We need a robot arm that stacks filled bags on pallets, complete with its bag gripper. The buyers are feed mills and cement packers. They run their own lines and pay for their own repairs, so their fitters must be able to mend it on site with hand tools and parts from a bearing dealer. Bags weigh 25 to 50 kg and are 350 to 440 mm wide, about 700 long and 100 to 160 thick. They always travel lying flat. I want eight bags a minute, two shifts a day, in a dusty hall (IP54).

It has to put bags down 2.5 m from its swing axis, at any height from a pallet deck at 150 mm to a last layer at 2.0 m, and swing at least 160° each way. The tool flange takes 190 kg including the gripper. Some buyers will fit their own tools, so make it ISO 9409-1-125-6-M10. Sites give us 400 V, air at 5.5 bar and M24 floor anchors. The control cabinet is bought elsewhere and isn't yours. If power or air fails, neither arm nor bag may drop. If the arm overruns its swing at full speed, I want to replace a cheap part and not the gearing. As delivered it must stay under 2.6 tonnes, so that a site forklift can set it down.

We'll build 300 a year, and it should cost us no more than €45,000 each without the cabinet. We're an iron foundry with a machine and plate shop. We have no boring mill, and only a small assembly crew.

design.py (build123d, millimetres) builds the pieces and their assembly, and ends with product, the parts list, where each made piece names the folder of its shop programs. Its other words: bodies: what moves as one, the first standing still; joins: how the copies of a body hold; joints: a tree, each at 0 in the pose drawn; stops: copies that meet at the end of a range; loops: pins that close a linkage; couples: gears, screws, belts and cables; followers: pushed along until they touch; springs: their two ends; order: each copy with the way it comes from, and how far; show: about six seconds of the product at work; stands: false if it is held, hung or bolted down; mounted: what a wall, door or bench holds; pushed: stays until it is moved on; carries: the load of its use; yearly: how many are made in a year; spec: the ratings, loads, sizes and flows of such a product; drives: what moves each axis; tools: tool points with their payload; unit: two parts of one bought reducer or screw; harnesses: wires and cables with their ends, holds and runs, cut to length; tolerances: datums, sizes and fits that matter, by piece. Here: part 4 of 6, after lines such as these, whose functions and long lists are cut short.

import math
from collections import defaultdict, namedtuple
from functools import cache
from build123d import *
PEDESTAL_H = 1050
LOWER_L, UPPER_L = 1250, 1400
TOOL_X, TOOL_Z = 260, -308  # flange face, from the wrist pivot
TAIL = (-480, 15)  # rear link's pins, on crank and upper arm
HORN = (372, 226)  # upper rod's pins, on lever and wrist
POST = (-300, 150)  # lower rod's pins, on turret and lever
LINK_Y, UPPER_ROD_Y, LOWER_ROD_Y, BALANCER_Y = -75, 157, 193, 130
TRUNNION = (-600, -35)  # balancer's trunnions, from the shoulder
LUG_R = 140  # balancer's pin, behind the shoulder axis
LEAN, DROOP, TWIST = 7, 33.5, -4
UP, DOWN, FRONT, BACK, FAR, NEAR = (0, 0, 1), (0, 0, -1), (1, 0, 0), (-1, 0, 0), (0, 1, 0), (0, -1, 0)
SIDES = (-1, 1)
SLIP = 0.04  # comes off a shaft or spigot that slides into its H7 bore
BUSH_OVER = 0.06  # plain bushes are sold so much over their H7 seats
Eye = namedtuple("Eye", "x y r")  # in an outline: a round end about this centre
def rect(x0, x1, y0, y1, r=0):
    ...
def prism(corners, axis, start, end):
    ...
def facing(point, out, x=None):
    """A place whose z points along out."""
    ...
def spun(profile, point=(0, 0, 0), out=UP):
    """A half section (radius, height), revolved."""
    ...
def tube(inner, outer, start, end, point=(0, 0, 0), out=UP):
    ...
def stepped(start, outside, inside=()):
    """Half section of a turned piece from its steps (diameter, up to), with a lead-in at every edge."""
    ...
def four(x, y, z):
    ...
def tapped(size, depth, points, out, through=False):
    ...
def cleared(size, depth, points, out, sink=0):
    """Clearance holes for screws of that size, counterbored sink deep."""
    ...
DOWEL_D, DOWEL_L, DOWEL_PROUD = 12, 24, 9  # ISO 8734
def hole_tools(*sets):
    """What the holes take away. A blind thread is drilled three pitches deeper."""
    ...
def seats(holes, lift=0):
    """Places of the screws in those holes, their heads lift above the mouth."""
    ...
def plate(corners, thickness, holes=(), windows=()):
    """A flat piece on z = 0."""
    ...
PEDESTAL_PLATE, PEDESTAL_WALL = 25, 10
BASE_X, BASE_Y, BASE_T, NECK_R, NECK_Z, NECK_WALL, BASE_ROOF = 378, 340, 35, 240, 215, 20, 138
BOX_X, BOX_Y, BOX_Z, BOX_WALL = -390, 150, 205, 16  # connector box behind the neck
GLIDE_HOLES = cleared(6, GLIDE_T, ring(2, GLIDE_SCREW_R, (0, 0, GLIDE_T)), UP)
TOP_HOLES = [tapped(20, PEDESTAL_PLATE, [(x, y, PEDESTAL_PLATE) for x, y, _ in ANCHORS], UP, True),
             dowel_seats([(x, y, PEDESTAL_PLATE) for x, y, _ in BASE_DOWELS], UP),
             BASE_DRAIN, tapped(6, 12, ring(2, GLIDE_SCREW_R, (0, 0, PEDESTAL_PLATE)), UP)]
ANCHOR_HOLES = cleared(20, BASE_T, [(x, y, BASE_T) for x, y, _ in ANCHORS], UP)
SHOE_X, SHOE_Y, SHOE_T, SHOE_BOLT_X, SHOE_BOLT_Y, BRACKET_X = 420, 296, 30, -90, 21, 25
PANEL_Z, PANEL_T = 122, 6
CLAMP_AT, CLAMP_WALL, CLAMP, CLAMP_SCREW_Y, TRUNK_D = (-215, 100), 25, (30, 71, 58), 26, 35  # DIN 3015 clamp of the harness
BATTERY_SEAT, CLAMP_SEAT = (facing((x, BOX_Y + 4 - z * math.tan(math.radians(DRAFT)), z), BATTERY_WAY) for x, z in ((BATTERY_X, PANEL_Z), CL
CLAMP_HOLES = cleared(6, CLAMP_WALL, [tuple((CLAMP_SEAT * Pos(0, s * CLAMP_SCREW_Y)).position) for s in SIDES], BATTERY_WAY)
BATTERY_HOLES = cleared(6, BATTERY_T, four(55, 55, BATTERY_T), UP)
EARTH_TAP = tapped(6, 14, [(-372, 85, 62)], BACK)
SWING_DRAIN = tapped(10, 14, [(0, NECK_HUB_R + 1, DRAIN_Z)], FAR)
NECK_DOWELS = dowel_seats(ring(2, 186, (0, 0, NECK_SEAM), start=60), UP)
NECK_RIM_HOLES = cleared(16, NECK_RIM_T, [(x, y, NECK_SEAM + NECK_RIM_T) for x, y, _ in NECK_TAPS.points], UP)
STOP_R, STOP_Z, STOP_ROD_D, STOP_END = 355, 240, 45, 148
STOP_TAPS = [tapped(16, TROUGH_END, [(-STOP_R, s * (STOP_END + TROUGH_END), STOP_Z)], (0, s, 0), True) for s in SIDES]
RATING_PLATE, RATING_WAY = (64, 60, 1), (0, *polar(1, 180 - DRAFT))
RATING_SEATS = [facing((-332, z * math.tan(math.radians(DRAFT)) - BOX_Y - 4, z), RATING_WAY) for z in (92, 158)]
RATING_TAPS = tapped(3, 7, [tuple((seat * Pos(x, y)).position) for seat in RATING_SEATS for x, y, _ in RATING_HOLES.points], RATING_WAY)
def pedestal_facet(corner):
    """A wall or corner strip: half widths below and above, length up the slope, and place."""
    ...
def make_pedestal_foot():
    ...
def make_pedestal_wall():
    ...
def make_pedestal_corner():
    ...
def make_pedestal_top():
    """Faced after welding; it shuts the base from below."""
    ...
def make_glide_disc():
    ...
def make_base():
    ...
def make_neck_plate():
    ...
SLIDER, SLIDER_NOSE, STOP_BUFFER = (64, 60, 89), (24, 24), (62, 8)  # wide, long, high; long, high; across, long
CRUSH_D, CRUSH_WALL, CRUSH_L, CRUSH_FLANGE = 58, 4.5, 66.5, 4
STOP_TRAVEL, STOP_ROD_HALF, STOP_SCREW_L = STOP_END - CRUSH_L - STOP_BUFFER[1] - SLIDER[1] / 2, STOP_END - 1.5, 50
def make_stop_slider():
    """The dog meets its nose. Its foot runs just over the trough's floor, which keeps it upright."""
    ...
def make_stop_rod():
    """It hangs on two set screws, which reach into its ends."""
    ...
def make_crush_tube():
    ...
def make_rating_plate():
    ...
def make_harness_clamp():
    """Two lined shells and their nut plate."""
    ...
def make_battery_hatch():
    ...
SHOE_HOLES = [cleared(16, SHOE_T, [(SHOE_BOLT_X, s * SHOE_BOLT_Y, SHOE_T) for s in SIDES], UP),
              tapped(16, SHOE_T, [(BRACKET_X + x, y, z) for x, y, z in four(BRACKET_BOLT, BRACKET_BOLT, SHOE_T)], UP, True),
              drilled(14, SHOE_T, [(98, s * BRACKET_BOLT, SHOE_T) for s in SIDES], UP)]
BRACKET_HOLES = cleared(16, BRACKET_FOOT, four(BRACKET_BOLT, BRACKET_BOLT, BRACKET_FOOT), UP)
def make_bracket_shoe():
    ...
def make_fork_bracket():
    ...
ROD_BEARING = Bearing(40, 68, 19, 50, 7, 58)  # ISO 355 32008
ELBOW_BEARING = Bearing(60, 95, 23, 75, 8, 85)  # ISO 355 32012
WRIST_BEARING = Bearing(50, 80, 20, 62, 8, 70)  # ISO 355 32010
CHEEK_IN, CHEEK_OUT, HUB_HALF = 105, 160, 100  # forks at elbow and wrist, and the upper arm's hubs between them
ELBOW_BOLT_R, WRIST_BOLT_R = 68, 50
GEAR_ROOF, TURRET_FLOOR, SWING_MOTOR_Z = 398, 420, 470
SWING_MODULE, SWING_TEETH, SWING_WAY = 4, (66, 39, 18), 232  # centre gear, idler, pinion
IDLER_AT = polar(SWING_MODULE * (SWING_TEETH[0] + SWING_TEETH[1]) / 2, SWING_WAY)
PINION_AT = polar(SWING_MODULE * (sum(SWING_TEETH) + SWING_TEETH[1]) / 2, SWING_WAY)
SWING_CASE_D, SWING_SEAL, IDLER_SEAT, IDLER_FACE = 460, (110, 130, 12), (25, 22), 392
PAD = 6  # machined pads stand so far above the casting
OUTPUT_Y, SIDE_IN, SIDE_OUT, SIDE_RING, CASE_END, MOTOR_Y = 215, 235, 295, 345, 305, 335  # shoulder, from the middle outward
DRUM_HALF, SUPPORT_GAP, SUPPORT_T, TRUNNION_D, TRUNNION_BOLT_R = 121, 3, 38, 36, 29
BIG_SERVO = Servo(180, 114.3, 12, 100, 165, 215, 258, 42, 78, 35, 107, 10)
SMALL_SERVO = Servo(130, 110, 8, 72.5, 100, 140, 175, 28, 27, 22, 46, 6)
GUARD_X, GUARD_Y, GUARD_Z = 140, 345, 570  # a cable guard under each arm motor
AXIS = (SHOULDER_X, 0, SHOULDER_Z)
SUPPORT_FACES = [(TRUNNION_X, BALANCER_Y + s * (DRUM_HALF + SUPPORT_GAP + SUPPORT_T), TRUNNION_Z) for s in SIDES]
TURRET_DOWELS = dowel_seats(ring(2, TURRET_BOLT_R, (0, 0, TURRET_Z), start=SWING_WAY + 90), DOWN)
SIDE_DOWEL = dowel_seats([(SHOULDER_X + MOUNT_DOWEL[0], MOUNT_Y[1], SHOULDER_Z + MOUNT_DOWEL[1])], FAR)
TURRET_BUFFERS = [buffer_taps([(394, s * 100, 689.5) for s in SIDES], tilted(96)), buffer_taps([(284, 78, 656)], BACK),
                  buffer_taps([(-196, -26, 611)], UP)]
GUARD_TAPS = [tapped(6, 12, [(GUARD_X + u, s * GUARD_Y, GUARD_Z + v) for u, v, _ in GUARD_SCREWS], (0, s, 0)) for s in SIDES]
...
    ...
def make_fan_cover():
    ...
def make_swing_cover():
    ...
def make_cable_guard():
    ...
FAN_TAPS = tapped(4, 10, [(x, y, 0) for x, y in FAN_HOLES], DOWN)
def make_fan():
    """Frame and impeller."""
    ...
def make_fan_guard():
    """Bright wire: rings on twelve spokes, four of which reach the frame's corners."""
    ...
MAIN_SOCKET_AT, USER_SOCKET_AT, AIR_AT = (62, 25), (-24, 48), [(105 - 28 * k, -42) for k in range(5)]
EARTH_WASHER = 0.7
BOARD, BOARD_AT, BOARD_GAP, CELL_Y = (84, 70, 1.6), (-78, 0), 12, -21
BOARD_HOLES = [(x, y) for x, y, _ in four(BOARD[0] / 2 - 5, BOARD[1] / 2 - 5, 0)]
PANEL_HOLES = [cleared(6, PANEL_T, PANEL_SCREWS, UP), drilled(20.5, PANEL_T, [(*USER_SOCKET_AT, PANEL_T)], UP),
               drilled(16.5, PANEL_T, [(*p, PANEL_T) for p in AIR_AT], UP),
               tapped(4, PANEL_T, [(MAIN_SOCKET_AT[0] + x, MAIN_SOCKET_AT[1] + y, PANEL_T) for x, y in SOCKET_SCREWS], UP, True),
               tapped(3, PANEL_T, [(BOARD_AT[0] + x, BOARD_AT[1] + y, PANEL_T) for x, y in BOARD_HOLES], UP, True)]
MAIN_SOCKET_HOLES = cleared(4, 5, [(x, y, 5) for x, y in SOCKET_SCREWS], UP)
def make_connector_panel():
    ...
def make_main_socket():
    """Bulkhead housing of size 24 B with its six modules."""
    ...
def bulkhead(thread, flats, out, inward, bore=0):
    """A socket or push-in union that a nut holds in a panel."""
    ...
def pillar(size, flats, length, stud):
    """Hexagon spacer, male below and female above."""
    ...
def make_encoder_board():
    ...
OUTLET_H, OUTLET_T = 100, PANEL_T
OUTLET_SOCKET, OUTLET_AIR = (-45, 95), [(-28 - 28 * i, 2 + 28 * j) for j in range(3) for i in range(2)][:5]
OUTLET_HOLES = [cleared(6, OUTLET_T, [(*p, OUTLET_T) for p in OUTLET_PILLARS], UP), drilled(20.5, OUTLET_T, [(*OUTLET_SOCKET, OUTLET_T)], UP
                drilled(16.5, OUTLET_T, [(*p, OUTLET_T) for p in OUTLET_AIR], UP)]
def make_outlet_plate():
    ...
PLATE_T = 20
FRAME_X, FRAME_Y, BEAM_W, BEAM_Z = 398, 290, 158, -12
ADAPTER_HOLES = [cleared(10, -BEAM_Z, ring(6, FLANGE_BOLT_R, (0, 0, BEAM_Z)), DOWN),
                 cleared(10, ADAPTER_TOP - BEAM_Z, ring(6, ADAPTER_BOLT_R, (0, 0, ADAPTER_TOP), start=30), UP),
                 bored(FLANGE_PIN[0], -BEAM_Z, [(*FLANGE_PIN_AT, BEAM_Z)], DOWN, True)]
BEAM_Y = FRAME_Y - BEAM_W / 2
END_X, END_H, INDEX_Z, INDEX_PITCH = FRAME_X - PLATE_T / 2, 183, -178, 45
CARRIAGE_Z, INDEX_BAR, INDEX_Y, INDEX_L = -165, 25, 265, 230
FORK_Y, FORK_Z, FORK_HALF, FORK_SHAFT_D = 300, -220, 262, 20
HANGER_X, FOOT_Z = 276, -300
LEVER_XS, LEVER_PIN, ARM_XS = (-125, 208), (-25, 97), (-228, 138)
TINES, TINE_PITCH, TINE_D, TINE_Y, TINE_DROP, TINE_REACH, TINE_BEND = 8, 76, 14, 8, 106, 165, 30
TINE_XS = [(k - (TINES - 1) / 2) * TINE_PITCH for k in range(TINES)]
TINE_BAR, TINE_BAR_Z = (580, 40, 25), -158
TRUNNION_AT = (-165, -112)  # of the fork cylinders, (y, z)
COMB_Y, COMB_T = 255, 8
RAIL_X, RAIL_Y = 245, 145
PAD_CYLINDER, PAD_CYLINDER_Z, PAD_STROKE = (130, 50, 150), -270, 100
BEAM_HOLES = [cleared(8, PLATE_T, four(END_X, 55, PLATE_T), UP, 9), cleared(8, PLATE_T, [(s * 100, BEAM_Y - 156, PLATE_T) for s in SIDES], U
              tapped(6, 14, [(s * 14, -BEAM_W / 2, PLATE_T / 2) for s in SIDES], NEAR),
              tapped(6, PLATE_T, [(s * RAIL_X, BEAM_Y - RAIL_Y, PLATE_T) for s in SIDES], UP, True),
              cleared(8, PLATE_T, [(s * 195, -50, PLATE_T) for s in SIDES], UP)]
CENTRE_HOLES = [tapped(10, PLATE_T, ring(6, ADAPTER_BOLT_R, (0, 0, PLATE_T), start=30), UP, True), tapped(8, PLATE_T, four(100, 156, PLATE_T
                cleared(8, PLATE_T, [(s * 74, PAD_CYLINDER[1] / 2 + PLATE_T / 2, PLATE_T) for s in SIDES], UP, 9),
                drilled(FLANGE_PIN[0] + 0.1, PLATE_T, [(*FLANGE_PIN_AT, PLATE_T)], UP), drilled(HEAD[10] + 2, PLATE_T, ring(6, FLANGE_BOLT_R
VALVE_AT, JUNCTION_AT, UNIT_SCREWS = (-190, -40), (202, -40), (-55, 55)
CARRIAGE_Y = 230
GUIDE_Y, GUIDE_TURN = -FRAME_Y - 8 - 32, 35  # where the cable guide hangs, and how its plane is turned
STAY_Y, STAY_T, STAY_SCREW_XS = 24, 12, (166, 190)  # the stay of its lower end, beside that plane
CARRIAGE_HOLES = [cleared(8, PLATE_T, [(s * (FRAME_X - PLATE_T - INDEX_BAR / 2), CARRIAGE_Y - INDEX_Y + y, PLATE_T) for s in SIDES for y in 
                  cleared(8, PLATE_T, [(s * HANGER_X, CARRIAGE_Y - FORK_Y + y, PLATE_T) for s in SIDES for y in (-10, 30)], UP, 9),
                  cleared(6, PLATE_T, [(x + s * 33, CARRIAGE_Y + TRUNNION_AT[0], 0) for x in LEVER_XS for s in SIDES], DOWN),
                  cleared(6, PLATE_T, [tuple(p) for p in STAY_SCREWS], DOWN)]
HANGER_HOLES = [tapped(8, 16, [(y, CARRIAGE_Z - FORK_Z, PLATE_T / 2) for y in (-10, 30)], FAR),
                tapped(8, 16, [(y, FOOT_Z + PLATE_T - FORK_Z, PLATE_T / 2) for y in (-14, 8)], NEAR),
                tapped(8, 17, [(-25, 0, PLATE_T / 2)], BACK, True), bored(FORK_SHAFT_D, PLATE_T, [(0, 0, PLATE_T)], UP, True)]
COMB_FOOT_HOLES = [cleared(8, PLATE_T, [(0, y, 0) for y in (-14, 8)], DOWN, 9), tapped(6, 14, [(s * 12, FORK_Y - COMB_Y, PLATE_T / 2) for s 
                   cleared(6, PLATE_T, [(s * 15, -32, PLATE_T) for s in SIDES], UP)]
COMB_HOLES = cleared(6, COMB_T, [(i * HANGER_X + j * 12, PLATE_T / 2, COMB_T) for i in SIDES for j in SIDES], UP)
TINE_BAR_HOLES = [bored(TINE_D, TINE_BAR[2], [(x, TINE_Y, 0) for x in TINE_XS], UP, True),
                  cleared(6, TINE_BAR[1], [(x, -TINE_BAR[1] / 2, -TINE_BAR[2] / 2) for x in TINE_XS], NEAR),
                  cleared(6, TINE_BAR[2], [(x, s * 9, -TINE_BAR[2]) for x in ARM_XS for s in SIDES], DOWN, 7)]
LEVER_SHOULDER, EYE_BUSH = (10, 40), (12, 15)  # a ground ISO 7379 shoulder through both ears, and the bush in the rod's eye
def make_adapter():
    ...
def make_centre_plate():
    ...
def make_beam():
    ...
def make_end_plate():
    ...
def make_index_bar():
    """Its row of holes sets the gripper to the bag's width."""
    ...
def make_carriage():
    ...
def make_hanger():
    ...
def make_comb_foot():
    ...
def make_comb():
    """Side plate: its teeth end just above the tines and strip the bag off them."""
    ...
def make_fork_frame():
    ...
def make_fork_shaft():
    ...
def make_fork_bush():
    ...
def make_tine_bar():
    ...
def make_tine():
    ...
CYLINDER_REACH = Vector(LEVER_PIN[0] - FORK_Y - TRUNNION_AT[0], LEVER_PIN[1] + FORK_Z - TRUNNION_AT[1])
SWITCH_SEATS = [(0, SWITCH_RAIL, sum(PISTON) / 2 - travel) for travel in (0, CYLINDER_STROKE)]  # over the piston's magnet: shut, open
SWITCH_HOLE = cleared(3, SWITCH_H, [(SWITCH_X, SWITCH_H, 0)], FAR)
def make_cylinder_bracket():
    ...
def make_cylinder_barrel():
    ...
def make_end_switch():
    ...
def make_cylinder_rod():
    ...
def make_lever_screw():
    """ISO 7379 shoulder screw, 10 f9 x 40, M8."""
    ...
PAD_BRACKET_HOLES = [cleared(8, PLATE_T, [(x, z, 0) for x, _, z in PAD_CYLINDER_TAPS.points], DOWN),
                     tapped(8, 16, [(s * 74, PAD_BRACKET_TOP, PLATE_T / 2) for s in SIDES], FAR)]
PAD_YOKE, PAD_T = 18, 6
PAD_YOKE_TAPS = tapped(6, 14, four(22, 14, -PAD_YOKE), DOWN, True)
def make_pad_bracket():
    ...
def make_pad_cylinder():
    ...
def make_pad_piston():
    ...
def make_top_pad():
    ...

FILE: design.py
# Valve bank and junction box stand on the front end plate: x across, y up, z outward.
VALVE_XS, VALVE_TOP = [-38 + 19 * k for k in range(5)], 62
VALVE_PORTS = [[(x, VALVE_TOP, z) for z in (22, 46)] for x in VALVE_XS]
VALVE_SUPPLY, VALVE_SOCKET = (80, VALVE_TOP, 30), (110, -5, 40)
VALVE_HOLES = cleared(6, 62, [(u, 0, 62) for u in UNIT_SCREWS], UP, 45)
JUNCTION_HOLES = cleared(6, 104, [(u, 0, 104) for u in UNIT_SCREWS], UP, 87)
JUNCTION_SOCKETS = [(-30, 46, 30), (-90, -5, 40), (30, 46, 30)]


def make_valve_bank():
    with BuildPart() as part:
        add(prism(rect(-96, 98, -58, 48, 3), "z", 0, 62))
        add([prism(rect(x - 8.5, x + 8.5, -62, 42, 2), "z", 62, 78) for x in VALVE_XS])
        add([prism(rect(62, 98, -56, 40, 3), "z", 62, 84), prism(rect(-96, -62, -58, 48, 3), "z", 62, 72)])
        add([tube(0, 14, 0, 16, p, NEAR) for p in (*sum(VALVE_PORTS, []), VALVE_SUPPLY)] + [tube(0, 14, 0, 16, VALVE_SOCKET, BACK)])
        add(spun(stepped(70, [(14, 84), (17, 100)]), (VALVE_XS[-1], -45, 0)))  # knob of the pad's regulator
        add(hole_tools(VALVE_HOLES), mode=Mode.SUBTRACT)
    return part.part


def make_junction_box():
    with BuildPart() as part:
        add([prism(rect(-78, 78, -44, 32, 6), "z", 0, 86), prism(rect(-77, 77, -43, 31, 6), "z", 86, 88), prism(rect(-78, 78, -44, 32, 6), "z", 88, 104)])
        add([tube(0, 22, 0, 16, p, way) for p, way in zip(JUNCTION_SOCKETS, (NEAR, FRONT, NEAR))])
        add(hole_tools(JUNCTION_HOLES), mode=Mode.SUBTRACT)
    return part.part


# The cylinders' end switches are plugged into a block on a rail between the beams.
RAIL_T, BLOCK_H = 4, 36
RAIL_TONGUES = (-108, -20, 112)  # hoses and cable are tied to them
BLOCK_HOLES = cleared(4, BLOCK_H, [(0, s * 78, BLOCK_H) for s in SIDES], UP, BLOCK_H - 8)
RAIL_HOLES = [cleared(6, RAIL_T, [(0, s * RAIL_Y, RAIL_T) for s in SIDES], UP), tapped(4, RAIL_T, [(0, y, RAIL_T) for _, y, _ in BLOCK_HOLES.points], UP, True)]
BLOCK_PORTS, BLOCK_LEAD = [(-30, 24 * k - 60, BLOCK_H / 2) for k in range(6)], (0, 98, BLOCK_H / 2)


def make_sensor_rail():
    a, b, c, d = rect(-14, 14, -RAIL_Y - 10, RAIL_Y + 10, 5)
    tongues = [corner for y in RAIL_TONGUES for corner in rect(14, 48, y - 6, y + 6, 3)]
    return plate([a, b, *tongues, c, d], RAIL_T, RAIL_HOLES)


def make_sensor_block():
    with BuildPart() as part:
        add(prism(rect(-20, 20, -86, 86, 8), "z", 0, BLOCK_H))
        add([tube(0, 12, 0, 12, p, FRONT) for p in BLOCK_PORTS] + [tube(0, 14, 0, 14, BLOCK_LEAD, NEAR)])
        add(hole_tools(BLOCK_HOLES), mode=Mode.SUBTRACT)
    return part.part


# The flexible guide takes cables from a post on the near beam down to a stay on the carriage.
POST_PLATE_T, GUIDE_D, GUIDE_BORE, GUIDE_GRIP, GUIDE_TOP, GUIDE_R = 8, 42, 26, 12.5, 100, 100
GUIDE_POST_HOLES = [cleared(6, POST_PLATE_T, [(s * 14, PLATE_T / 2, POST_PLATE_T) for s in SIDES], UP),
                    cleared(6, POST_PLATE_T, [(s * 14, GUIDE_TOP - 12 - BEAM_Z, 0) for s in SIDES], DOWN)]
GUIDE_TAPS = tapped(6, 9, [(s * 14, 32, -12) for s in SIDES], FAR)
GUIDE_DROP, GUIDE_ARC, COLLAR_L, COLLAR_HALF = 78, 126, 20, 27
GUIDE_END = Pos(GUIDE_R, 0, -GUIDE_DROP) * Rot(0, -GUIDE_ARC, 0) * Pos(-GUIDE_R, 0, 0)  # in the guide's plane; the leads leave along -z
COLLAR_HOLES = cleared(5, 2 * STAY_Y, [(s * 19.5, -STAY_Y, -9) for s in SIDES], NEAR)
STAY_FOOT = CARRIAGE_Z + PLATE_T - GUIDE_TOP
STAY_HOLES = [tapped(5, STAY_T, [(p.X, p.Z, STAY_T) for p in ((GUIDE_END * Pos(p)).position for p in COLLAR_HOLES.points)], UP, True),
              tapped(6, 18, [(x, STAY_FOOT, STAY_T / 2) for x in STAY_SCREW_XS], NEAR)]


def make_guide_stay():
    (low, high), (first, last) = STAY_HOLES[0].points, STAY_SCREW_XS
    return plate([(first - 8, STAY_FOOT), (last + 8, STAY_FOOT), (last + 8, STAY_FOOT + 30, 20), Eye(*low[:2], 12), Eye(*high[:2], 12), (first - 8, STAY_FOOT + 30, 20)],
                 STAY_T, STAY_HOLES)


def make_guide_post():
    return plate(rect(-26, 26, 0, GUIDE_TOP - BEAM_Z, 4), POST_PLATE_T, GUIDE_POST_HOLES)


def make_cable_guide():
    """A chain of ball-jointed links between two mounting collars; the lower one grips the leads."""
    r, bore = GUIDE_D / 2, GUIDE_BORE / 2
    link = spun([(0, -10), (r - 4, -10), (r, -4), (r, 4), (r - 4, 10), (0, 10)])
    with BuildPart() as part:
        add(prism(rect(-34, 34, -32, 32, 14), "z", -24, 0))
        add([tube(4, 10, 0, 6, (x, -31, -10), NEAR) for x in (-13, 0, 13)])  # the collar's screws
        add([link.moved(Pos(0, 0, -z)) for z in range(30, GUIDE_DROP, 16)])
        bend = Rot(0, 0, GUIDE_TURN) * Pos(GUIDE_R, 0, -GUIDE_DROP)
        add([link.moved(bend * Rot(0, -angle, 0) * Pos(-GUIDE_R, 0, 0)) for angle in range(0, GUIDE_ARC, 9)])
        end = Rot(0, 0, GUIDE_TURN) * GUIDE_END
        add(prism(rect(-COLLAR_HALF, COLLAR_HALF, -COLLAR_L, 9, 8), "y", -STAY_Y, STAY_Y).moved(end))
        way_through = Solid.revolve(Face(Wire.make_circle(bore, Plane((-GUIDE_R, 0, 0)))), GUIDE_ARC, Axis((0, 0, 0), NEAR))
        add([tube(0, GUIDE_BORE + 1, -GUIDE_DROP - 1, 0), way_through.moved(bend)], mode=Mode.SUBTRACT)
        throat = spun([(0, -COLLAR_L), (GUIDE_GRIP / 2, -COLLAR_L), (GUIDE_GRIP / 2, 8 - COLLAR_L), (bore + 0.5, 1), (0, 1)])
        add([*hole_tools(GUIDE_TAPS), *(tool.moved(end) for tool in (throat, *hole_tools(COLLAR_HOLES)))], mode=Mode.SUBTRACT)
    return part.part


BASE = Pos(0, 0, PEDESTAL_H)
SHOULDER = BASE * Pos(AXIS)
LOWER, CRANK = SHOULDER * Rot(0, LEAN, 0), SHOULDER * Rot(0, DROOP, 0)
ELBOW = Pos((LOWER * Pos(0, 0, LOWER_L)).position)
UPPER = ELBOW * Rot(0, DROOP, 0)
WRIST = Pos((UPPER * Pos(UPPER_L, 0, 0)).position)
TOOL = WRIST * Pos(TOOL_X, 0, TOOL_Z) * Rot(0, 0, TWIST)
LINK = Pos((CRANK * Pos(TAIL[0], LINK_Y, TAIL[1])).position) * Rot(0, LEAN, 0)
LOWER_ROD = SHOULDER * Pos(POST[0], LOWER_ROD_Y, POST[1]) * Rot(0, LEAN, 0)
UPPER_ROD = ELBOW * Pos(HORN[0], UPPER_ROD_Y, HORN[1]) * Rot(0, DROOP, 0)
SHOES = [BASE * Pos(x, y, z) * Rot(0, 0, 0 if x > 0 else 180) for x, y, z in four(SHOE_X, SHOE_Y, BASE_T)]
BRACKETS = [BASE * Pos(x, y, z) * Rot(0, 0, 0 if y > 0 else 180) for x, y, z in four(SHOE_X + BRACKET_X, SHOE_Y, BASE_T + SHOE_T)]
FLIP, IN_GROOVE = Rot(180, 0, 0), Pos(0, 0, GROOVE_DEPTH / 2)
PEDESTAL_TOP = Pos(0, 0, PEDESTAL_H - PEDESTAL_PLATE)
# Base and neck plate each stand on a dowel and a diamond pin. Where a spigot centres a joint, its pins are diamond pins: (place, holes, first of them)
DOWEL_SEATS = [(PEDESTAL_TOP, TOP_HOLES[1]), (BASE, NECK_DOWELS), (BASE, SIDE_DOWEL)]
DIAMOND_SEATS = [(PEDESTAL_TOP, TOP_HOLES[1], 1), (BASE, NECK_DOWELS, 1), (BASE, TURRET_DOWELS, 0), (LOWER, output_dowel(1), 0), (CRANK, output_dowel(-1), 0)]


def up(z):
    return Pos(0, 0, z)


def radial(point, out):
    """A place on a bolt circle, whose x points away from the circle's middle."""
    return facing(point, out, tuple(Vector(point) - Vector(out) * Vector(point).dot(Vector(out))))


def pair(place, z):
    """Two places back to back."""
    return [place * up(z), place * FLIP * up(z)]


def fitted(part, places, holes, lift=0):
    """Copies of a screw in those holes, at each of the places."""
    return [place * seat * part for place in (places if isinstance(places, list) else [places]) for seat in seats(holes, lift)]


# drives: swing, lower arm (far side), upper arm (near side), tool
NECK, WRIST_SEAT = BASE * up(NECK_Z), WRIST * Pos(TOOL_X, 0, WRIST_FOOT)
MOTORS = [BASE * facing((*PINION_AT, SWING_MOTOR_Z), DOWN, BACK), SHOULDER * facing((0, MOTOR_Y, 0), NEAR, BACK), SHOULDER * facing((0, -MOTOR_Y, 0), FAR, BACK)]
TOOL_MOTOR = WRIST * facing((TOOL_X, TOOL_MOTOR_Y, WRIST_DECK), DOWN)
CASES = [SHOULDER * facing((0, OUTPUT_Y, 0), FAR, BACK), SHOULDER * facing((0, -OUTPUT_Y, 0), NEAR)]
CARRIERS = [LOWER * facing((0, OUTPUT_Y, 0), FAR), CRANK * facing((0, -OUTPUT_Y, 0), NEAR)]
MOUNTS = [case * up(ARM_CASE_H) for case in CASES]
CRANK_SEAT = LOWER * facing((0, JOURNAL_END, 0), NEAR)
LUG = LOWER * facing((-LUG_R, LUG_FACE, 0), FAR)
HOODS = [motor * up(-COVER_END) * Rot(0, 0, 180) for motor in MOTORS[1:]]
COVER_SCREWS = [motor * seat for motor, below in zip(MOTORS, (None, FAR, NEAR)) for holes in MOTOR_LUG_TAPS for seat in seats(holes, SHEET_T)[holes.out == below:]]
FAN_PLACE = HOODS[0] * on_flap(motor_cover_sheet(True).flaps[2]) * facing((COVER_HALF - BEND_R, -FAN_AT, 0), DOWN)
IDLER_PHASE = meshed(180, SWING_TEETH[2], SWING_TEETH[1], SWING_WAY + 180)
SWING_PHASE = Rot(0, 0, meshed(IDLER_PHASE, SWING_TEETH[1], SWING_TEETH[0], SWING_WAY + 180))
TOOL_PHASE = Rot(0, 0, meshed(0, TOOL_TEETH[1], TOOL_TEETH[0], 90))
IDLER = BASE * Pos(*IDLER_AT, SWING_GEAR_Z)
CENTRE_GEARS = [BASE * up(SWING_GEAR_Z) * SWING_PHASE, WRIST * Pos(TOOL_X, 0, TOOL_GEAR_Z) * TOOL_PHASE]
BALANCER_WAY = (LUG_FROM_TRUNNION.X / BALANCER_L, 0, LUG_FROM_TRUNNION.Y / BALANCER_L)
BALANCER = SHOULDER * Pos(TRUNNION[0], BALANCER_Y, TRUNNION[1]) * Rot(0, math.degrees(math.acos(BALANCER_WAY[2])), 0)
TRUNNIONS = [BASE * facing(p, (0, s, 0)) for s, p in zip(SIDES, SUPPORT_FACES)]
SPRING_FEET = [BALANCER * up(SEAT_Z + SEAT_T + k * SPRING_STEP) for k in range(len(SPRINGS))]
STOP = BASE * facing((-STOP_R, 0, STOP_Z), NEAR)
CRUSH_TUBES = pair(STOP, STOP_END - CRUSH_L)

# pivots: both ends of rear link, lower rod and upper rod in turn
PIVOTS = [CRANK * facing((TAIL[0], LINK_Y, TAIL[1]), NEAR), UPPER * facing((TAIL[0], LINK_Y, TAIL[1]), NEAR),
          SHOULDER * facing((POST[0], LOWER_ROD_Y, POST[1]), FAR), ELBOW * facing((POST[0], LOWER_ROD_Y, POST[1]), FAR),
          ELBOW * facing((HORN[0], UPPER_ROD_Y, HORN[1]), FAR), WRIST * facing((HORN[0], UPPER_ROD_Y, HORN[1]), NEAR)]
CLEVISES, POSTS = PIVOTS[:2] + PIVOTS[5:], PIVOTS[2:5]
ELBOW_STUBS = [LOWER * facing((0, 0, LOWER_L), way) for way in (NEAR, FAR)]
WRIST_STUBS = [WRIST * facing((0, 0, 0), way) for way in (NEAR, FAR)]
ELBOW_SEALS = [*pair(ELBOW_STUBS[0], HUB_HALF - ELBOW_BEARING.seal_width), *pair(ELBOW_STUBS[0] * up(-LEVER_Y), LEVER_HALF - ELBOW_BEARING.seal_width)]
WRIST_SEALS = pair(WRIST_STUBS[0], HUB_HALF - WRIST_BEARING.seal_width)
ROD_SEALS = [place for pivot in PIVOTS for place in pair(facing(pivot.position, NEAR), CONE_FACE)]

# connections
PANEL = BASE * facing((BOX_X, 0, PANEL_Z), BACK, NEAR)
EARTH = BASE * seats(EARTH_TAP)[0]
BUFFER_SEATS = [*((BASE, taps) for taps in TURRET_BUFFERS), (UPPER, FOLD_BUFFER), (LOWER, STRETCH_BUFFER)]
HARNESS_CLAMP, CAP_SEAT = BASE * CLAMP_SEAT * up(-CLAMP_WALL), BASE * up(TURRET_FLOOR + PAD)
SWIVEL = WRIST * Pos(TOOL_X, 0, WRIST_DECK)
SWIVEL_ROTOR = SWIVEL * Rot(0, 0, TWIST)
BOARD_PLACE = PANEL * facing((*BOARD_AT, -BOARD_GAP), DOWN)
OUTLETS = WRIST * Pos(OUTLET_TAPS.points[0]) * up(OUTLET_H)
USER_SOCKETS = [PANEL * Pos(*USER_SOCKET_AT, PANEL_T), OUTLETS * Pos(*OUTLET_SOCKET, OUTLET_T)]
AIR_UNIONS = [PANEL * Pos(*p, PANEL_T) for p in AIR_AT] + [OUTLETS * Pos(*p, OUTLET_T) for p in OUTLET_AIR]

# gripper: near and far half
HALVES = [TOOL, TOOL * Rot(0, 0, 180)]
CENTRE = TOOL * up(BEAM_Z - PLATE_T)
BEAMS = [half * Pos(0, -BEAM_Y, BEAM_Z) for half in HALVES]
ENDS = [half * facing((FRAME_X - PLATE_T, 0, BEAM_Z), FRONT) for half in HALVES]
CARRIAGES = [half * Pos(0, -CARRIAGE_Y, CARRIAGE_Z) for half in HALVES]
FORKS = [half * Pos(0, -FORK_Y, FORK_Z) for half in HALVES]
HANGERS = [fork * facing((s * HANGER_X - PLATE_T / 2, 0, 0), FRONT) for fork in FORKS for s in SIDES]
FEET = [half * Pos(s * HANGER_X, -FORK_Y, FOOT_Z) for half in HALVES for s in SIDES]
COMBS = [half * facing((0, -COMB_Y, FOOT_Z), FAR, BACK) for half in HALVES]
TINE_BARS = [fork * up(TINE_BAR_Z) for fork in FORKS]
CYLINDER_SEATS = [half * Pos(x, *TRUNNION_AT) for half in HALVES for x in LEVER_XS]
CYLINDERS = [seat * Rot(math.degrees(math.atan2(-CYLINDER_REACH.X, CYLINDER_REACH.Y)), 0, 0) for seat in CYLINDER_SEATS]
SWITCHES = [cylinder * Pos(seat) for cylinder in CYLINDERS[1:3] for seat in SWITCH_SEATS]
LEVER_PINS = [fork * facing((x, *LEVER_PIN), FRONT) for fork in FORKS for x in LEVER_XS]
PRESSER = TOOL * up(PAD_CYLINDER_Z)
PRESSER_BRACKET = PRESSER * facing((0, PAD_CYLINDER[1] / 2 + PLATE_T, 0), NEAR)
VALVES, JUNCTION = (TOOL * facing((FRAME_X, *at), FRONT) for at in (VALVE_AT, JUNCTION_AT))
RAIL = TOOL * Pos(RAIL_X, 0, BEAM_Z + PLATE_T)
BLOCK = RAIL * up(RAIL_T)
GUIDE_POST, GUIDE = TOOL * facing((0, -FRAME_Y, BEAM_Z), NEAR), TOOL * Pos(0, GUIDE_Y, GUIDE_TOP)
GUIDE_PLANE = GUIDE * Rot(0, 0, GUIDE_TURN)
COLLAR = GUIDE_PLANE * GUIDE_END

if __name__ == "__main__":
    def each(part, places, shift=Location()):
        return [place * shift * part for place in places]

    assembly = Compound(children=[
        Location() * make_pedestal_foot(),  # Pedestal foot-1
        *each(make_pedestal_wall(), [Rot(0, 0, 90 * k) for k in range(4)], pedestal_facet(False)[1]),  # Pedestal wall
        *each(make_pedestal_corner(), [Rot(0, 0, 45 + 90 * k) for k in range(4)], pedestal_facet(True)[1]),  # Pedestal corner
        PEDESTAL_TOP * make_pedestal_top(),  # Pedestal top-1
        BASE * make_base(),  # Base-1
        *fitted(tube(21, 37, 0, 3), BASE, ANCHOR_HOLES),  # Base washer
        *fitted(screw(20, 65), BASE, ANCHOR_HOLES, 3),  # Base screw
        BASE * make_neck_plate(),  # Neck plate-1
        *fitted(screw(16, 40), BASE, NECK_RIM_HOLES),  # Neck screw
        BASE * make_glide_disc(),  # Glide disc-1
        *fitted(screw(6, 12, "ISO7380"), BASE, GLIDE_HOLES),  # Glide screw
        *each(screw(10, 12, "ISO4026"), [BASE, BALANCER * up(DRUM_BACK) * FLIP * seats(LID_DRAIN)[0]]),  # Breather
        *each(make_rating_plate(), [BASE * seat for seat in RATING_SEATS]),  # Rating plate
        *fitted(screw(3, 6, "ISO7380"), BASE, RATING_TAPS, RATING_PLATE[2]),  # Rating screw
        *each(make_bracket_shoe(), SHOES),  # Bracket shoe
        *each(make_fork_bracket(), BRACKETS),  # Forklift bracket
        *fitted(tube(17, 30, 0, 3), SHOES, SHOE_HOLES[0]),  # Bracket washer
        *fitted(tube(17, 30, 0, 3), BRACKETS, BRACKET_HOLES),  # Bracket washer
        *fitted(screw(16, 60, "ISO4017"), SHOES, SHOE_HOLES[0], 3),  # Bracket bolt
        *fitted(screw(16, 60, "ISO4017"), BRACKETS, BRACKET_HOLES, 3),  # Bracket bolt
        *[place * seats(holes)[0] * dowel(DOWEL_D, DOWEL_L, DOWEL_PROUD) for place, holes in DOWEL_SEATS],  # Dowel
        *[place * radial(p, holes.out) * diamond_pin(DOWEL_D, DOWEL_L, DOWEL_PROUD)
          for place, holes, first in DIAMOND_SEATS for p in holes.points[first:]],  # Diamond pin
        *[copy for place, taps in BUFFER_SEATS for copy in fitted(buffer(), place, taps)],  # Buffer
        STOP * make_stop_rod(),  # Stop rod-1
        *[copy for taps in STOP_TAPS for copy in fitted(screw(16, STOP_SCREW_L, "ISO4026"), BASE, taps)],  # Stop rod screw
        *each(make_crush_tube(), CRUSH_TUBES),  # Crush tube
        *each(tube(STOP_ROD_D - 0.8, STOP_BUFFER[0], -STOP_BUFFER[1], 0), CRUSH_TUBES),  # Stop buffer
        STOP * up(-SLIDER[1] / 2) * make_stop_slider(),  # Stop slider-1

        NECK * make_swing_sleeve(),  # Swing sleeve-1
        NECK * make_swing_carrier(),  # Swing carrier-1
        NECK * make_swing_case(),  # Swing case-1
        NECK * SWING_PHASE * make_swing_input(),  # Swing input-1
        *each(reducer_bearing(SWING_REDUCER), [NECK * up(z) for z in SWING_REDUCER.rows]),  # Swing main bearing
        *each(reducer_bearing(SWING_INPUT), [NECK * up(z) for z in SWING_INPUT.rows]),  # Swing input bearing
        *fitted(screw(16, 130), NECK, SWING_CARRIER_HOLES),  # Swing carrier screw
        CENTRE_GEARS[0] * make_swing_gear(),  # Swing gear-1
        *fitted(screw(6, 30), CENTRE_GEARS[0], SWING_GEAR.holes[0]),  # Swing gear screw
        BASE * make_turret(),  # Turret-1
        BASE * up(TURRET_FLOOR + PAD - SWING_SEAL[2]) * lip_seal(*SWING_SEAL),  # Swing seal-1
        CAP_SEAT * make_sleeve_cap(),  # Sleeve cap-1
        *fitted(screw(6, 20), CAP_SEAT, SLEEVE_CAP_HOLES),  # Sleeve cap screw
        CAP_SEAT * up(SLEEVE_CAP_T) * make_gland(),  # Gland-1
        CAP_SEAT * up(SLEEVE_CAP_T) * make_potting(),  # Potting-1
        CAP_SEAT * nut(GLAND, GLAND_FLATS + 2, SLEEVE_CAP_T / 2),  # Gland nut-1
        IDLER * Rot(0, 0, IDLER_PHASE) * make_swing_idler(),  # Swing idler-1
        *each(tube(32, IDLER_BEARING[1], 0, IDLER_BEARING[2]), [IDLER, IDLER * up(18)]),  # Idler outer ring
        *each(tube(IDLER_BEARING[0], 32, 0, IDLER_BEARING[2]), [IDLER, IDLER * up(18)]),  # Idler inner ring
        IDLER * tube(IDLER_BEARING[0] + 0.1, 31, IDLER_BEARING[2], SWING_IDLER.width - IDLER_BEARING[2]),  # Idler spacer-1
        IDLER * make_idler_shaft(),  # Idler shaft-1
        IDLER * FLIP * up(IDLER_HEAD) * screw(8, 70),  # Idler screw-1
        *fitted(screw(12, 45), NECK, SWING_CASE_HOLES),  # Swing case screw

        CASES[0] * make_arm_case(),  # Lower case-1
        CARRIERS[0] * make_arm_carrier(),  # Lower carrier-1
        MOTORS[1] * up(BIG_SERVO.collar_l) * make_arm_input(),  # Lower input-1
        *each(reducer_bearing(ARM_REDUCER), [CASES[0] * up(z) for z in ARM_REDUCER.rows]),  # Lower main bearing
        CASES[1] * make_arm_case(),  # Upper case-1
        CARRIERS[1] * make_arm_carrier(),  # Upper carrier-1
        MOTORS[2] * up(BIG_SERVO.collar_l) * make_arm_input(),  # Upper input-1
        *each(reducer_bearing(ARM_REDUCER), [CASES[1] * up(z) for z in ARM_REDUCER.rows]),  # Upper main bearing
        *fitted(screw(12, 60), MOUNTS[0], CHEEK_HOLES[1][0]),  # Far cheek screw
        *[copy for holes in CHEEK_HOLES[-1] for copy in fitted(screw(12, 40), MOUNTS[1], holes)],  # Cheek screw
        *fitted(screw(16, 90), CARRIERS, ARM_CARRIER_HOLES),  # Arm carrier screw
        *each(o_ring(CASE_RING), MOUNTS, FLIP * IN_GROOVE),  # Case O-ring
        *each(o_ring(FACE_RING), [*CARRIERS, NECK, WRIST_SEAT * FLIP], IN_GROOVE),  # Face O-ring
        *each(o_ring(MOTOR_RING), [*(m * FLIP for m in (*MOTORS, TOOL_MOTOR)), NECK], IN_GROOVE),  # Spigot O-ring
        NECK * IN_GROOVE * o_ring(NECK_RING),  # Neck O-ring-1
        NECK * up(SWING_FLANGE[1]) * FLIP * IN_GROOVE * o_ring(TURRET_RING),  # Turret O-ring-1
        WRIST_SEAT * up(TOOL_OUTPUT) * IN_GROOVE * o_ring(TOOL_RING),  # Tool O-ring-1
        MOUNTS[0] * make_far_mount(),  # Far motor mount-1
        MOUNTS[1] * make_near_mount(),  # Near motor mount-1
        *fitted(screw(12, 50), MOUNTS, CASE_HOLES),  # Arm case screw
        *fitted(screw(10, 12, "ISO4026"), MOUNTS, MOUNT_GREASE),  # Grease plug
        *fitted(screw(10, 12, "ISO4026"), BASE, SWING_GREASE),  # Grease plug
        *fitted(screw(10, 12, "ISO4026"), WRIST, TOOL_GREASE),  # Grease plug
        *fitted(screw(10, 12, "ISO4026"), LOWER, hub_plug(1)),  # Grease plug

        *fitted(screw(10, 12, "ISO4026"), CRANK, hub_plug(-1)),  # Grease plug
        *fitted(screw(10, 12, "ISO4026"), LOWER, BEARING_PLUG),  # Grease plug
        *fitted(screw(10, 12, "ISO4026"), BASE, SWING_DRAIN),  # Grease plug
        *fitted(screw(10, 12, "ISO4026"), WRIST_SEAT, TOOL_DRAIN),  # Grease plug
        *fitted(screw(10, 12, "ISO4026"), ELBOW_STUBS[0], ELBOW_GREASE[-1]),  # Grease plug
        *fitted(screw(10, 12, "ISO4026"), ELBOW_STUBS[1], LEVER_STUB_GREASE[-1]),  # Grease plug
        *fitted(screw(10, 12, "ISO4026"), ELBOW, LEVER_PLUG),  # Grease plug
        *fitted(screw(10, 12, "ISO4026"), WRIST_STUBS, WRIST_GREASE[-1]),  # Grease plug
        *fitted(screw(10, 12, "ISO4026"), BALANCER, DRUM_PLUGS),  # Grease plug

        *each(motor_case(BIG_SERVO), MOTORS),  # Motor case
        *each(motor_stator(BIG_SERVO), MOTORS),  # Motor stator
        *each(motor_rotor(BIG_SERVO), MOTORS),  # Motor rotor
        *each(motor_bearing(BIG_SERVO), [m * up(z) for m in MOTORS for z in (-20, -BIG_SERVO.body)]),  # Motor bearing
        *each(motor_brake(BIG_SERVO), MOTORS),  # Motor brake
        *each(motor_encoder(BIG_SERVO), MOTORS),  # Motor encoder
        *fitted(screw(12, 30), MOTORS, motor_holes(BIG_SERVO)),  # Motor screw
        MOTORS[0] * up(BIG_SERVO.collar_l) * make_swing_pinion(),  # Swing pinion-1
        *each(make_shaft_washer(), MOTORS, up(BIG_SERVO.shaft_l + 1)),  # Shaft washer
        TOOL_MOTOR * up(SMALL_SERVO.shaft_l + 1) * make_small_washer(),  # Small washer-1
        *each(screw(8, 20), [*(m * up(BIG_SERVO.shaft_l + 1) for m in MOTORS), TOOL_MOTOR * up(SMALL_SERVO.shaft_l + 1)], up(SHAFT_WASHER_T)),  # Shaft screw
        MOTORS[0] * facing((-SWING_COVER_BACK, 0, SWING_COVER_Z), FRONT, UP) * make_swing_cover(),  # Swing motor cover-1
        HOODS[0] * make_fan_cover(),  # Fan cover-1
        HOODS[1] * make_motor_cover(),  # Motor cover-1
        *each(screw(6, 10, "ISO7380"), COVER_SCREWS),  # Motor cover screw
        FAN_PLACE * make_fan(),  # Fan-1
        FAN_PLACE * make_fan_guard(),  # Fan guard-1
        *fitted(screw(4, 10, "ISO7380"), FAN_PLACE, FAN_TAPS, SHEET_T),  # Fan screw
        *each(make_cable_guard(), [BASE * facing((GUARD_X, s * (GUARD_Y + GUARD_H), GUARD_Z), (0, -s, 0), UP) for s in SIDES]),  # Cable guard
        *[copy for holes in GUARD_TAPS for copy in fitted(pillar(6, 10, GUARD_SPACER, 8), BASE, holes)],  # Guard spacer
        *[copy for holes in GUARD_TAPS for copy in fitted(screw(6, 12), BASE, holes, GUARD_H)],  # Guard screw

        LOWER * make_lower_arm(),  # Lower arm-1
        CRANK * make_crank(),  # Crank-1
        CRANK_SEAT * tube(CRANK_SEAL[0] + 0.1, CRANK_BEARING[1], 0, CRANK_BEARING[2]),  # Crank outer ring-1
        CRANK_SEAT * make_crank_inner_ring(),  # Crank inner ring-1
        CRANK_SEAT * up(CRANK_BEARING[2]) * make_crank_seal_ring(),  # Crank seal ring-1
        CRANK_SEAT * up(CRANK_BEARING_DEEP - CRANK_SEAL[2]) * lip_seal(*CRANK_SEAL),  # Crank seal-1
        *fitted(grease_nipple(), LOWER, HUB_NIPPLE),  # Grease nipple
        *each(make_hand_cover(), [LOWER * facing(hole, FAR) for hole in HAND_HOLES]),  # Hand cover
        *fitted(screw(6, 12, "ISO7380"), LOWER, HAND_TAPS, ARM_COVER_T),  # Hand cover screw
        BALANCER * make_balancer_drum(),  # Balancer drum-1
        *each(tube(PULL_ROD_D + SLIP, ROD_BUSH[0] + BUSH_OVER, 0, ROD_BUSH[1]), [BALANCER * up(z) for z in ROD_BUSH_ZS]),  # Rod bush
        BALANCER * up(DRUM_FRONT) * FLIP * make_rod_wiper(),  # Rod wiper-1
        *each(tube(TRUNNION_BUSH[0], TRUNNION_BUSH[1] + BUSH_OVER, -TRUNNION_BUSH_L, 0), pair(BALANCER * facing((0, 0, 0), NEAR), DRUM_HALF)),  # Trunnion bush
        SPRING_FEET[0] * make_outer_spring(),  # Outer spring-1
        SPRING_FEET[1] * make_middle_spring(),  # Middle spring-1
        SPRING_FEET[2] * make_inner_spring(),  # Inner spring-1
        BALANCER * up(SEAT_Z + SEAT_T) * make_balancer_rod(),  # Balancer rod-1
        BALANCER * up(SEAT_Z) * make_spring_seat(),  # Spring seat-1
        BALANCER * up(SEAT_Z - 12) * nut(PULL_THREAD, 36, 12),  # Spring nut-1
        BALANCER * up(BALANCER_L) * make_rod_end(),  # Rod end-1
        BALANCER * up(DRUM_BACK) * FLIP * make_balancer_lid(),  # Balancer lid-1
        *fitted(screw(8, 25), BALANCER, DRUM_TAPS, LID_T)[::2],  # Lid screw
        *fitted(spun(LID_STUD), BALANCER, DRUM_TAPS)[1::2],  # Lid stud
        *fitted(nut(8, 13, LID_NUT_H), BALANCER, DRUM_TAPS, LID_T)[1::2],  # Lid nut
        *fitted(screw(12, 12, "ISO4026"), BALANCER * up(DRUM_BACK) * FLIP, JACK_TAP),  # Jack plug
        LUG * make_lug_pin(),  # Lug pin-1
        LOWER * facing((-LUG_R - LUG_GROOVE[0] / 2 - 30, LUG_SCREW_Y, 0), BACK) * screw(8, 30, "ISO4026"),  # Lug set screw-1
        *each(make_trunnion_pin(), TRUNNIONS),  # Trunnion pin
        *fitted(screw(6, 16), TRUNNIONS, TRUNNION_PIN_HOLES),  # Trunnion screw

        UPPER * make_upper_arm(),  # Upper arm-1
        ELBOW * make_lever(),  # Lever-1
        *fitted(screw(8, 12), ELBOW, LEVER_EYEBOLT),  # Eyebolt plug
        *each(bearing_cup(ELBOW_BEARING), ELBOW_SEALS, up(-ELBOW_BEARING.width)),  # Elbow cup
        *each(bearing_cone(ELBOW_BEARING), ELBOW_SEALS, up(-ELBOW_BEARING.width)),  # Elbow cone
        *each(purging_seal(ELBOW_BEARING), ELBOW_SEALS),  # Elbow seal
        ELBOW_STUBS[0] * make_elbow_stub(),  # Elbow stub-1
        ELBOW_STUBS[1] * make_lever_stub(),  # Lever stub-1
        *fitted(screw(8, 25), ELBOW_STUBS, stub_holes(ELBOW_BOLT_R)),  # Stub screw
        ELBOW_STUBS[1] * up(LEVER_CONES[1]) * make_lever_cap(),  # Lever cap-1
        LINK * make_rear_link(),  # Rear link-1
        LOWER_ROD * make_lower_rod(),  # Lower rod-1
        UPPER_ROD * make_upper_rod(),  # Upper rod-1
        *[copy for place, ways in ((LINK, LINK_GREASE), (LOWER_ROD, LOWER_ROD_GREASE), (UPPER_ROD, UPPER_ROD_GREASE))
          for tap in ways[:2] for copy in fitted(screw(6, 6, "ISO4026"), place, tap)],  # Eye plug
        *each(bearing_cup(ROD_BEARING), ROD_SEALS, up(-ROD_BEARING.width)),  # Pivot cup
        *each(bearing_cone(ROD_BEARING), ROD_SEALS, up(-ROD_BEARING.width)),  # Pivot cone
        *each(purging_seal(ROD_BEARING), ROD_SEALS),  # Pivot seal
        *each(make_pivot_spacer(), PIVOTS),  # Pivot spacer
        ELBOW_STUBS[1] * up(LEVER_Y) * make_lever_spacer(),  # Lever spacer-1
        *each(shim(ELBOW_BEARING), ELBOW_SEALS[:2]),  # Elbow shim
        *each(shim(WRIST_BEARING), WRIST_SEALS),  # Wrist shim
        *each(sealing_cap(ELBOW_BEARING), ELBOW_STUBS, up(HUB_HALF - 42)),  # Elbow sealing cap
        *each(sealing_cap(WRIST_BEARING), WRIST_STUBS, up(HUB_HALF - 42)),  # Wrist sealing cap
        *each(make_clevis_pin(), CLEVISES),  # Clevis pin
        *each(make_pin_bush(), CLEVISES),  # Pin bush
        *each(screw(12, 30), CLEVISES, up(BUSH_WEB[0]) * FLIP),  # Bush screw
        *each(make_post_pin(), POSTS),  # Post pin
        *each(make_pin_cap(), POSTS),  # Pin cap
        *each(screw(12, 35), [*(post * up(PIN_CAP_FACE) * FLIP for post in POSTS), ELBOW_STUBS[1] * up(LEVER_CONES[1] + LEVER_CAP_T)]),  # Cap screw
        *fitted(screw(6, 16), CLEVISES, pin_holes(*CLEVIS_PIN)[0]),  # Pin screw
        *fitted(screw(6, 16), POSTS, pin_holes(*POST_PIN)[0]),  # Pin screw
        UPPER * facing((0, -COVER_FACE, 0), NEAR) * make_arm_cover(),  # Arm cover-1
        UPPER * facing((0, -COVER_FACE, 0), NEAR) * make_elbow_hatch(),  # Elbow hatch-1
        *fitted(screw(6, 12, "ISO7380"), UPPER, COVER_TAPS, ARM_COVER_T),  # Arm cover screw

        WRIST * make_wrist_housing(),  # Wrist housing-1
        *each(bearing_cup(WRIST_BEARING), WRIST_SEALS, up(-WRIST_BEARING.width)),  # Wrist cup
        *each(bearing_cone(WRIST_BEARING), WRIST_SEALS, up(-WRIST_BEARING.width)),  # Wrist cone
        *each(purging_seal(WRIST_BEARING), WRIST_SEALS),  # Wrist seal
        *each(make_wrist_stub(), WRIST_STUBS),  # Wrist stub
        *fitted(screw(8, 25), WRIST_STUBS, stub_holes(WRIST_BOLT_R)),  # Stub screw
        WRIST_SEAT * make_tool_case(),  # Tool case-1
        WRIST_SEAT * Rot(0, 0, TWIST) * make_tool_carrier(),  # Tool carrier-1
        WRIST_SEAT * TOOL_PHASE * make_tool_input(),  # Tool input-1
        *each(reducer_bearing(TOOL_REDUCER), [WRIST_SEAT * up(z) for z in TOOL_REDUCER.rows]),  # Tool main bearing
        *each(reducer_bearing(TOOL_INPUT), [WRIST_SEAT * up(z) for z in TOOL_INPUT.rows]),  # Tool input bearing
        *fitted(screw(8, 30), WRIST_SEAT, TOOL_CASE_HOLES),  # Tool case screw
        CENTRE_GEARS[1] * make_tool_gear(),  # Tool gear-1
        *fitted(screw(5, 20), CENTRE_GEARS[1], TOOL_GEAR.holes[0]),  # Tool gear screw
        TOOL * make_tool_flange(),  # Tool flange-1
        TOOL * up(FLANGE_SEAT - SLEEVE_SEAT) * make_tool_sleeve(),  # Tool sleeve-1
        *each(diamond_pin(*FLANGE_PIN), [TOOL * radial((*FLANGE_PIN_AT, z), UP) for z in (FLANGE_SEAT, 0)]),  # Flange dowel
        *fitted(screw(10, 40), TOOL, TOOL_FLANGE_HOLES[0]),  # Flange screw
        WRIST * Pos(TOOL_X, 0, WRIST_DECK - TOOL_SEAL_DEEP) * lip_seal(*TOOL_SEAL),  # Tool seal-1
        SWIVEL * make_swivel_stator(),  # Swivel stator-1
        SWIVEL_ROTOR * make_swivel_rotor(),  # Swivel rotor-1
        *fitted(screw(6, 20), SWIVEL, SWIVEL_HOLES),  # Swivel screw
        TOOL_MOTOR * motor_case(SMALL_SERVO),  # Tool motor case-1
        TOOL_MOTOR * motor_stator(SMALL_SERVO),  # Tool motor stator-1
        TOOL_MOTOR * motor_rotor(SMALL_SERVO),  # Tool motor rotor-1
        *each(motor_bearing(SMALL_SERVO), [TOOL_MOTOR * up(z) for z in (-20, -SMALL_SERVO.body)]),  # Tool motor bearing
        TOOL_MOTOR * motor_brake(SMALL_SERVO),  # Tool motor brake-1
        TOOL_MOTOR * motor_encoder(SMALL_SERVO),  # Tool motor encoder-1
        TOOL_MOTOR * up(SMALL_SERVO.collar_l) * make_tool_pinion(),  # Tool pinion-1
        *fitted(screw(8, 30), TOOL_MOTOR, motor_holes(SMALL_SERVO)),  # Tool motor screw

        BASE * BATTERY_SEAT * make_battery_hatch(),  # Battery hatch-1
        *fitted(screw(6, 12, "ISO7380"), BASE * BATTERY_SEAT, BATTERY_HOLES),  # Hatch screw
        PANEL * make_connector_panel(),  # Connector panel-1
        *fitted(screw(6, 16), PANEL, PANEL_HOLES[0]),  # Panel screw
        PANEL * Pos(*MAIN_SOCKET_AT, PANEL_T) * make_main_socket(),  # Main socket-1
        *fitted(screw(4, 10), PANEL * Pos(*MAIN_SOCKET_AT, PANEL_T), MAIN_SOCKET_HOLES),  # Socket screw
        *each(pillar(3, 5.5, BOARD_GAP, 6), [BOARD_PLACE * Pos(*p, -BOARD_GAP) for p in BOARD_HOLES]),  # Board spacer
        BOARD_PLACE * make_encoder_board(),  # Encoder board-1
        *each(screw(3, 6), [BOARD_PLACE * Pos(*p, BOARD[2]) for p in BOARD_HOLES]),  # Board screw
        *fitted(pillar(6, 13, OUTLET_H, 8), WRIST, OUTLET_TAPS),  # Pillar
        OUTLETS * make_outlet_plate(),  # Outlet plate-1
        *fitted(screw(6, 16), OUTLETS, OUTLET_HOLES[0]),  # Panel screw
        HARNESS_CLAMP * make_harness_clamp(),  # Harness clamp-1
        *fitted(screw(6, 90), BASE, CLAMP_HOLES),  # Clamp screw
        EARTH * tube(6.4, 11, 0, EARTH_WASHER),  # Earth lock washer-1
        EARTH * up(EARTH_WASHER + 1) * screw(6, 12),  # Earth screw-1
        *each(bulkhead(20, 24, 24, 14), USER_SOCKETS),  # User socket
        *each(nut(20, 24, 4), USER_SOCKETS, up(-PANEL_T - 4)),  # Socket nut
        *each(bulkhead(16, 19, 16, 16, 8), AIR_UNIONS),  # Air union
        *each(nut(16, 19, 4), AIR_UNIONS, up(-PANEL_T - 4)),  # Union nut

        TOOL * make_adapter(),  # Adapter-1
        CENTRE * make_centre_plate(),  # Centre plate-1
        *fitted(screw(10, 30), TOOL, ADAPTER_HOLES[0]),  # Adapter screw
        *fitted(screw(10, 55, "ISO4017"), TOOL, ADAPTER_HOLES[1]),  # Gripper screw
        *each(make_beam(), BEAMS),  # Beam
        *each(make_end_plate(), ENDS),  # End plate
        *fitted(screw(8, 25), BEAMS, BEAM_HOLES[1]),  # Beam screw
        *fitted(screw(8, 25), BEAMS, BEAM_HOLES[0]),  # Beam screw
        *each(make_index_bar(), [half * Pos(s * (FRAME_X - PLATE_T - INDEX_BAR / 2), -INDEX_Y, CARRIAGE_Z) for half in HALVES for s in SIDES]),  # Index bar
        *each(screw(8, 40), [half * facing((s * FRAME_X, k * INDEX_PITCH - INDEX_Y, INDEX_Z), (s, 0, 0))
                             for half in HALVES for s in SIDES for k in (0, 2)]),  # Index screw
        *each(make_carriage(), CARRIAGES),  # Carriage
        *[copy for c in CARRIAGES for holes in CARRIAGE_HOLES[:2] for copy in fitted(screw(8, 25), c, holes)],  # Carriage screw
        *each(make_hanger(), HANGERS),  # Hanger
        *each(make_comb_foot(), FEET),  # Comb foot
        *fitted(screw(8, 25), FEET, COMB_FOOT_HOLES[0]),  # Foot screw
        *each(make_comb(), COMBS),  # Comb
        *fitted(screw(6, 20, "ISO7380"), COMBS, COMB_HOLES),  # Comb screw
        *each(make_fork_frame(), FORKS),  # Fork frame
        *each(make_fork_bush(), [place for fork in FORKS for place in pair(fork * facing((0, 0, 0), FRONT), FORK_HALF)]),  # Fork bush
        *each(make_fork_shaft(), FORKS, facing((0, 0, 0), FRONT)),  # Fork shaft
        *fitted(screw(8, 12, "ISO4026"), HANGERS, HANGER_HOLES[2], -3),  # Shaft set screw
        *each(make_tine_bar(), TINE_BARS),  # Tine bar
        *fitted(screw(6, 30), TINE_BARS, TINE_BAR_HOLES[2]),  # Tine bar screw
        *each(make_tine(), [bar * Pos(x, TINE_Y) for bar in TINE_BARS for x in TINE_XS]),  # Tine
        *fitted(screw(6, 35), TINE_BARS, TINE_BAR_HOLES[1]),  # Tine screw
        *each(make_cylinder_bracket(), CYLINDER_SEATS),  # Cylinder bracket
        *each(make_cylinder_barrel(), CYLINDERS),  # Cylinder barrel
        *each(make_cylinder_rod(), CYLINDERS),  # Cylinder rod
        *each(make_end_switch(), SWITCHES),  # End switch
        *fitted(screw(3, 12), SWITCHES, SWITCH_HOLE),  # Switch screw
        *fitted(screw(6, 30), CARRIAGES, CARRIAGE_HOLES[2]),  # Cylinder screw
        *each(tube(LEVER_SHOULDER[0] + 0.02, EYE_BUSH[0] + BUSH_OVER, -EYE_BUSH[1] / 2, EYE_BUSH[1] / 2), LEVER_PINS),  # Eye bush
        *each(make_lever_screw(), LEVER_PINS, up(LEVER_SHOULDER[1] / 2)),  # Lever screw
        *each(tube(8.4, 16, 0, 1.6), LEVER_PINS, FLIP * up(LEVER_SHOULDER[1] / 2)),  # Lever washer
        *each(nut(8, 13, 6.8) + tube(8, 12, 6.8, 9.2), LEVER_PINS, FLIP * up(LEVER_SHOULDER[1] / 2 + 1.6)),  # Lever nut
        PRESSER_BRACKET * make_pad_bracket(),  # Pad bracket-1
        *fitted(screw(8, 25), CENTRE, CENTRE_HOLES[2]),  # Pad bracket screw
        PRESSER * make_pad_cylinder(),  # Pad cylinder-1
        PRESSER * make_pad_piston(),  # Pad piston-1
        *fitted(screw(8, 30), PRESSER_BRACKET, PAD_BRACKET_HOLES[0]),  # Pad cylinder screw
        PRESSER * up(-PAD_YOKE - PAD_T) * make_top_pad(),  # Top pad-1

        *fitted(screw(6, 16, "ISO7380"), PRESSER, PAD_YOKE_TAPS, PAD_T),  # Pad screw
        VALVES * make_valve_bank(),  # Valve bank-1
        JUNCTION * make_junction_box(),  # Junction box-1
        *fitted(screw(6, 30), VALVES, VALVE_HOLES),  # Unit screw
        *fitted(screw(6, 30), JUNCTION, JUNCTION_HOLES),  # Unit screw
        RAIL * make_sensor_rail(),  # Sensor rail-1
        *fitted(screw(6, 16), RAIL, RAIL_HOLES[0]),  # Rail screw
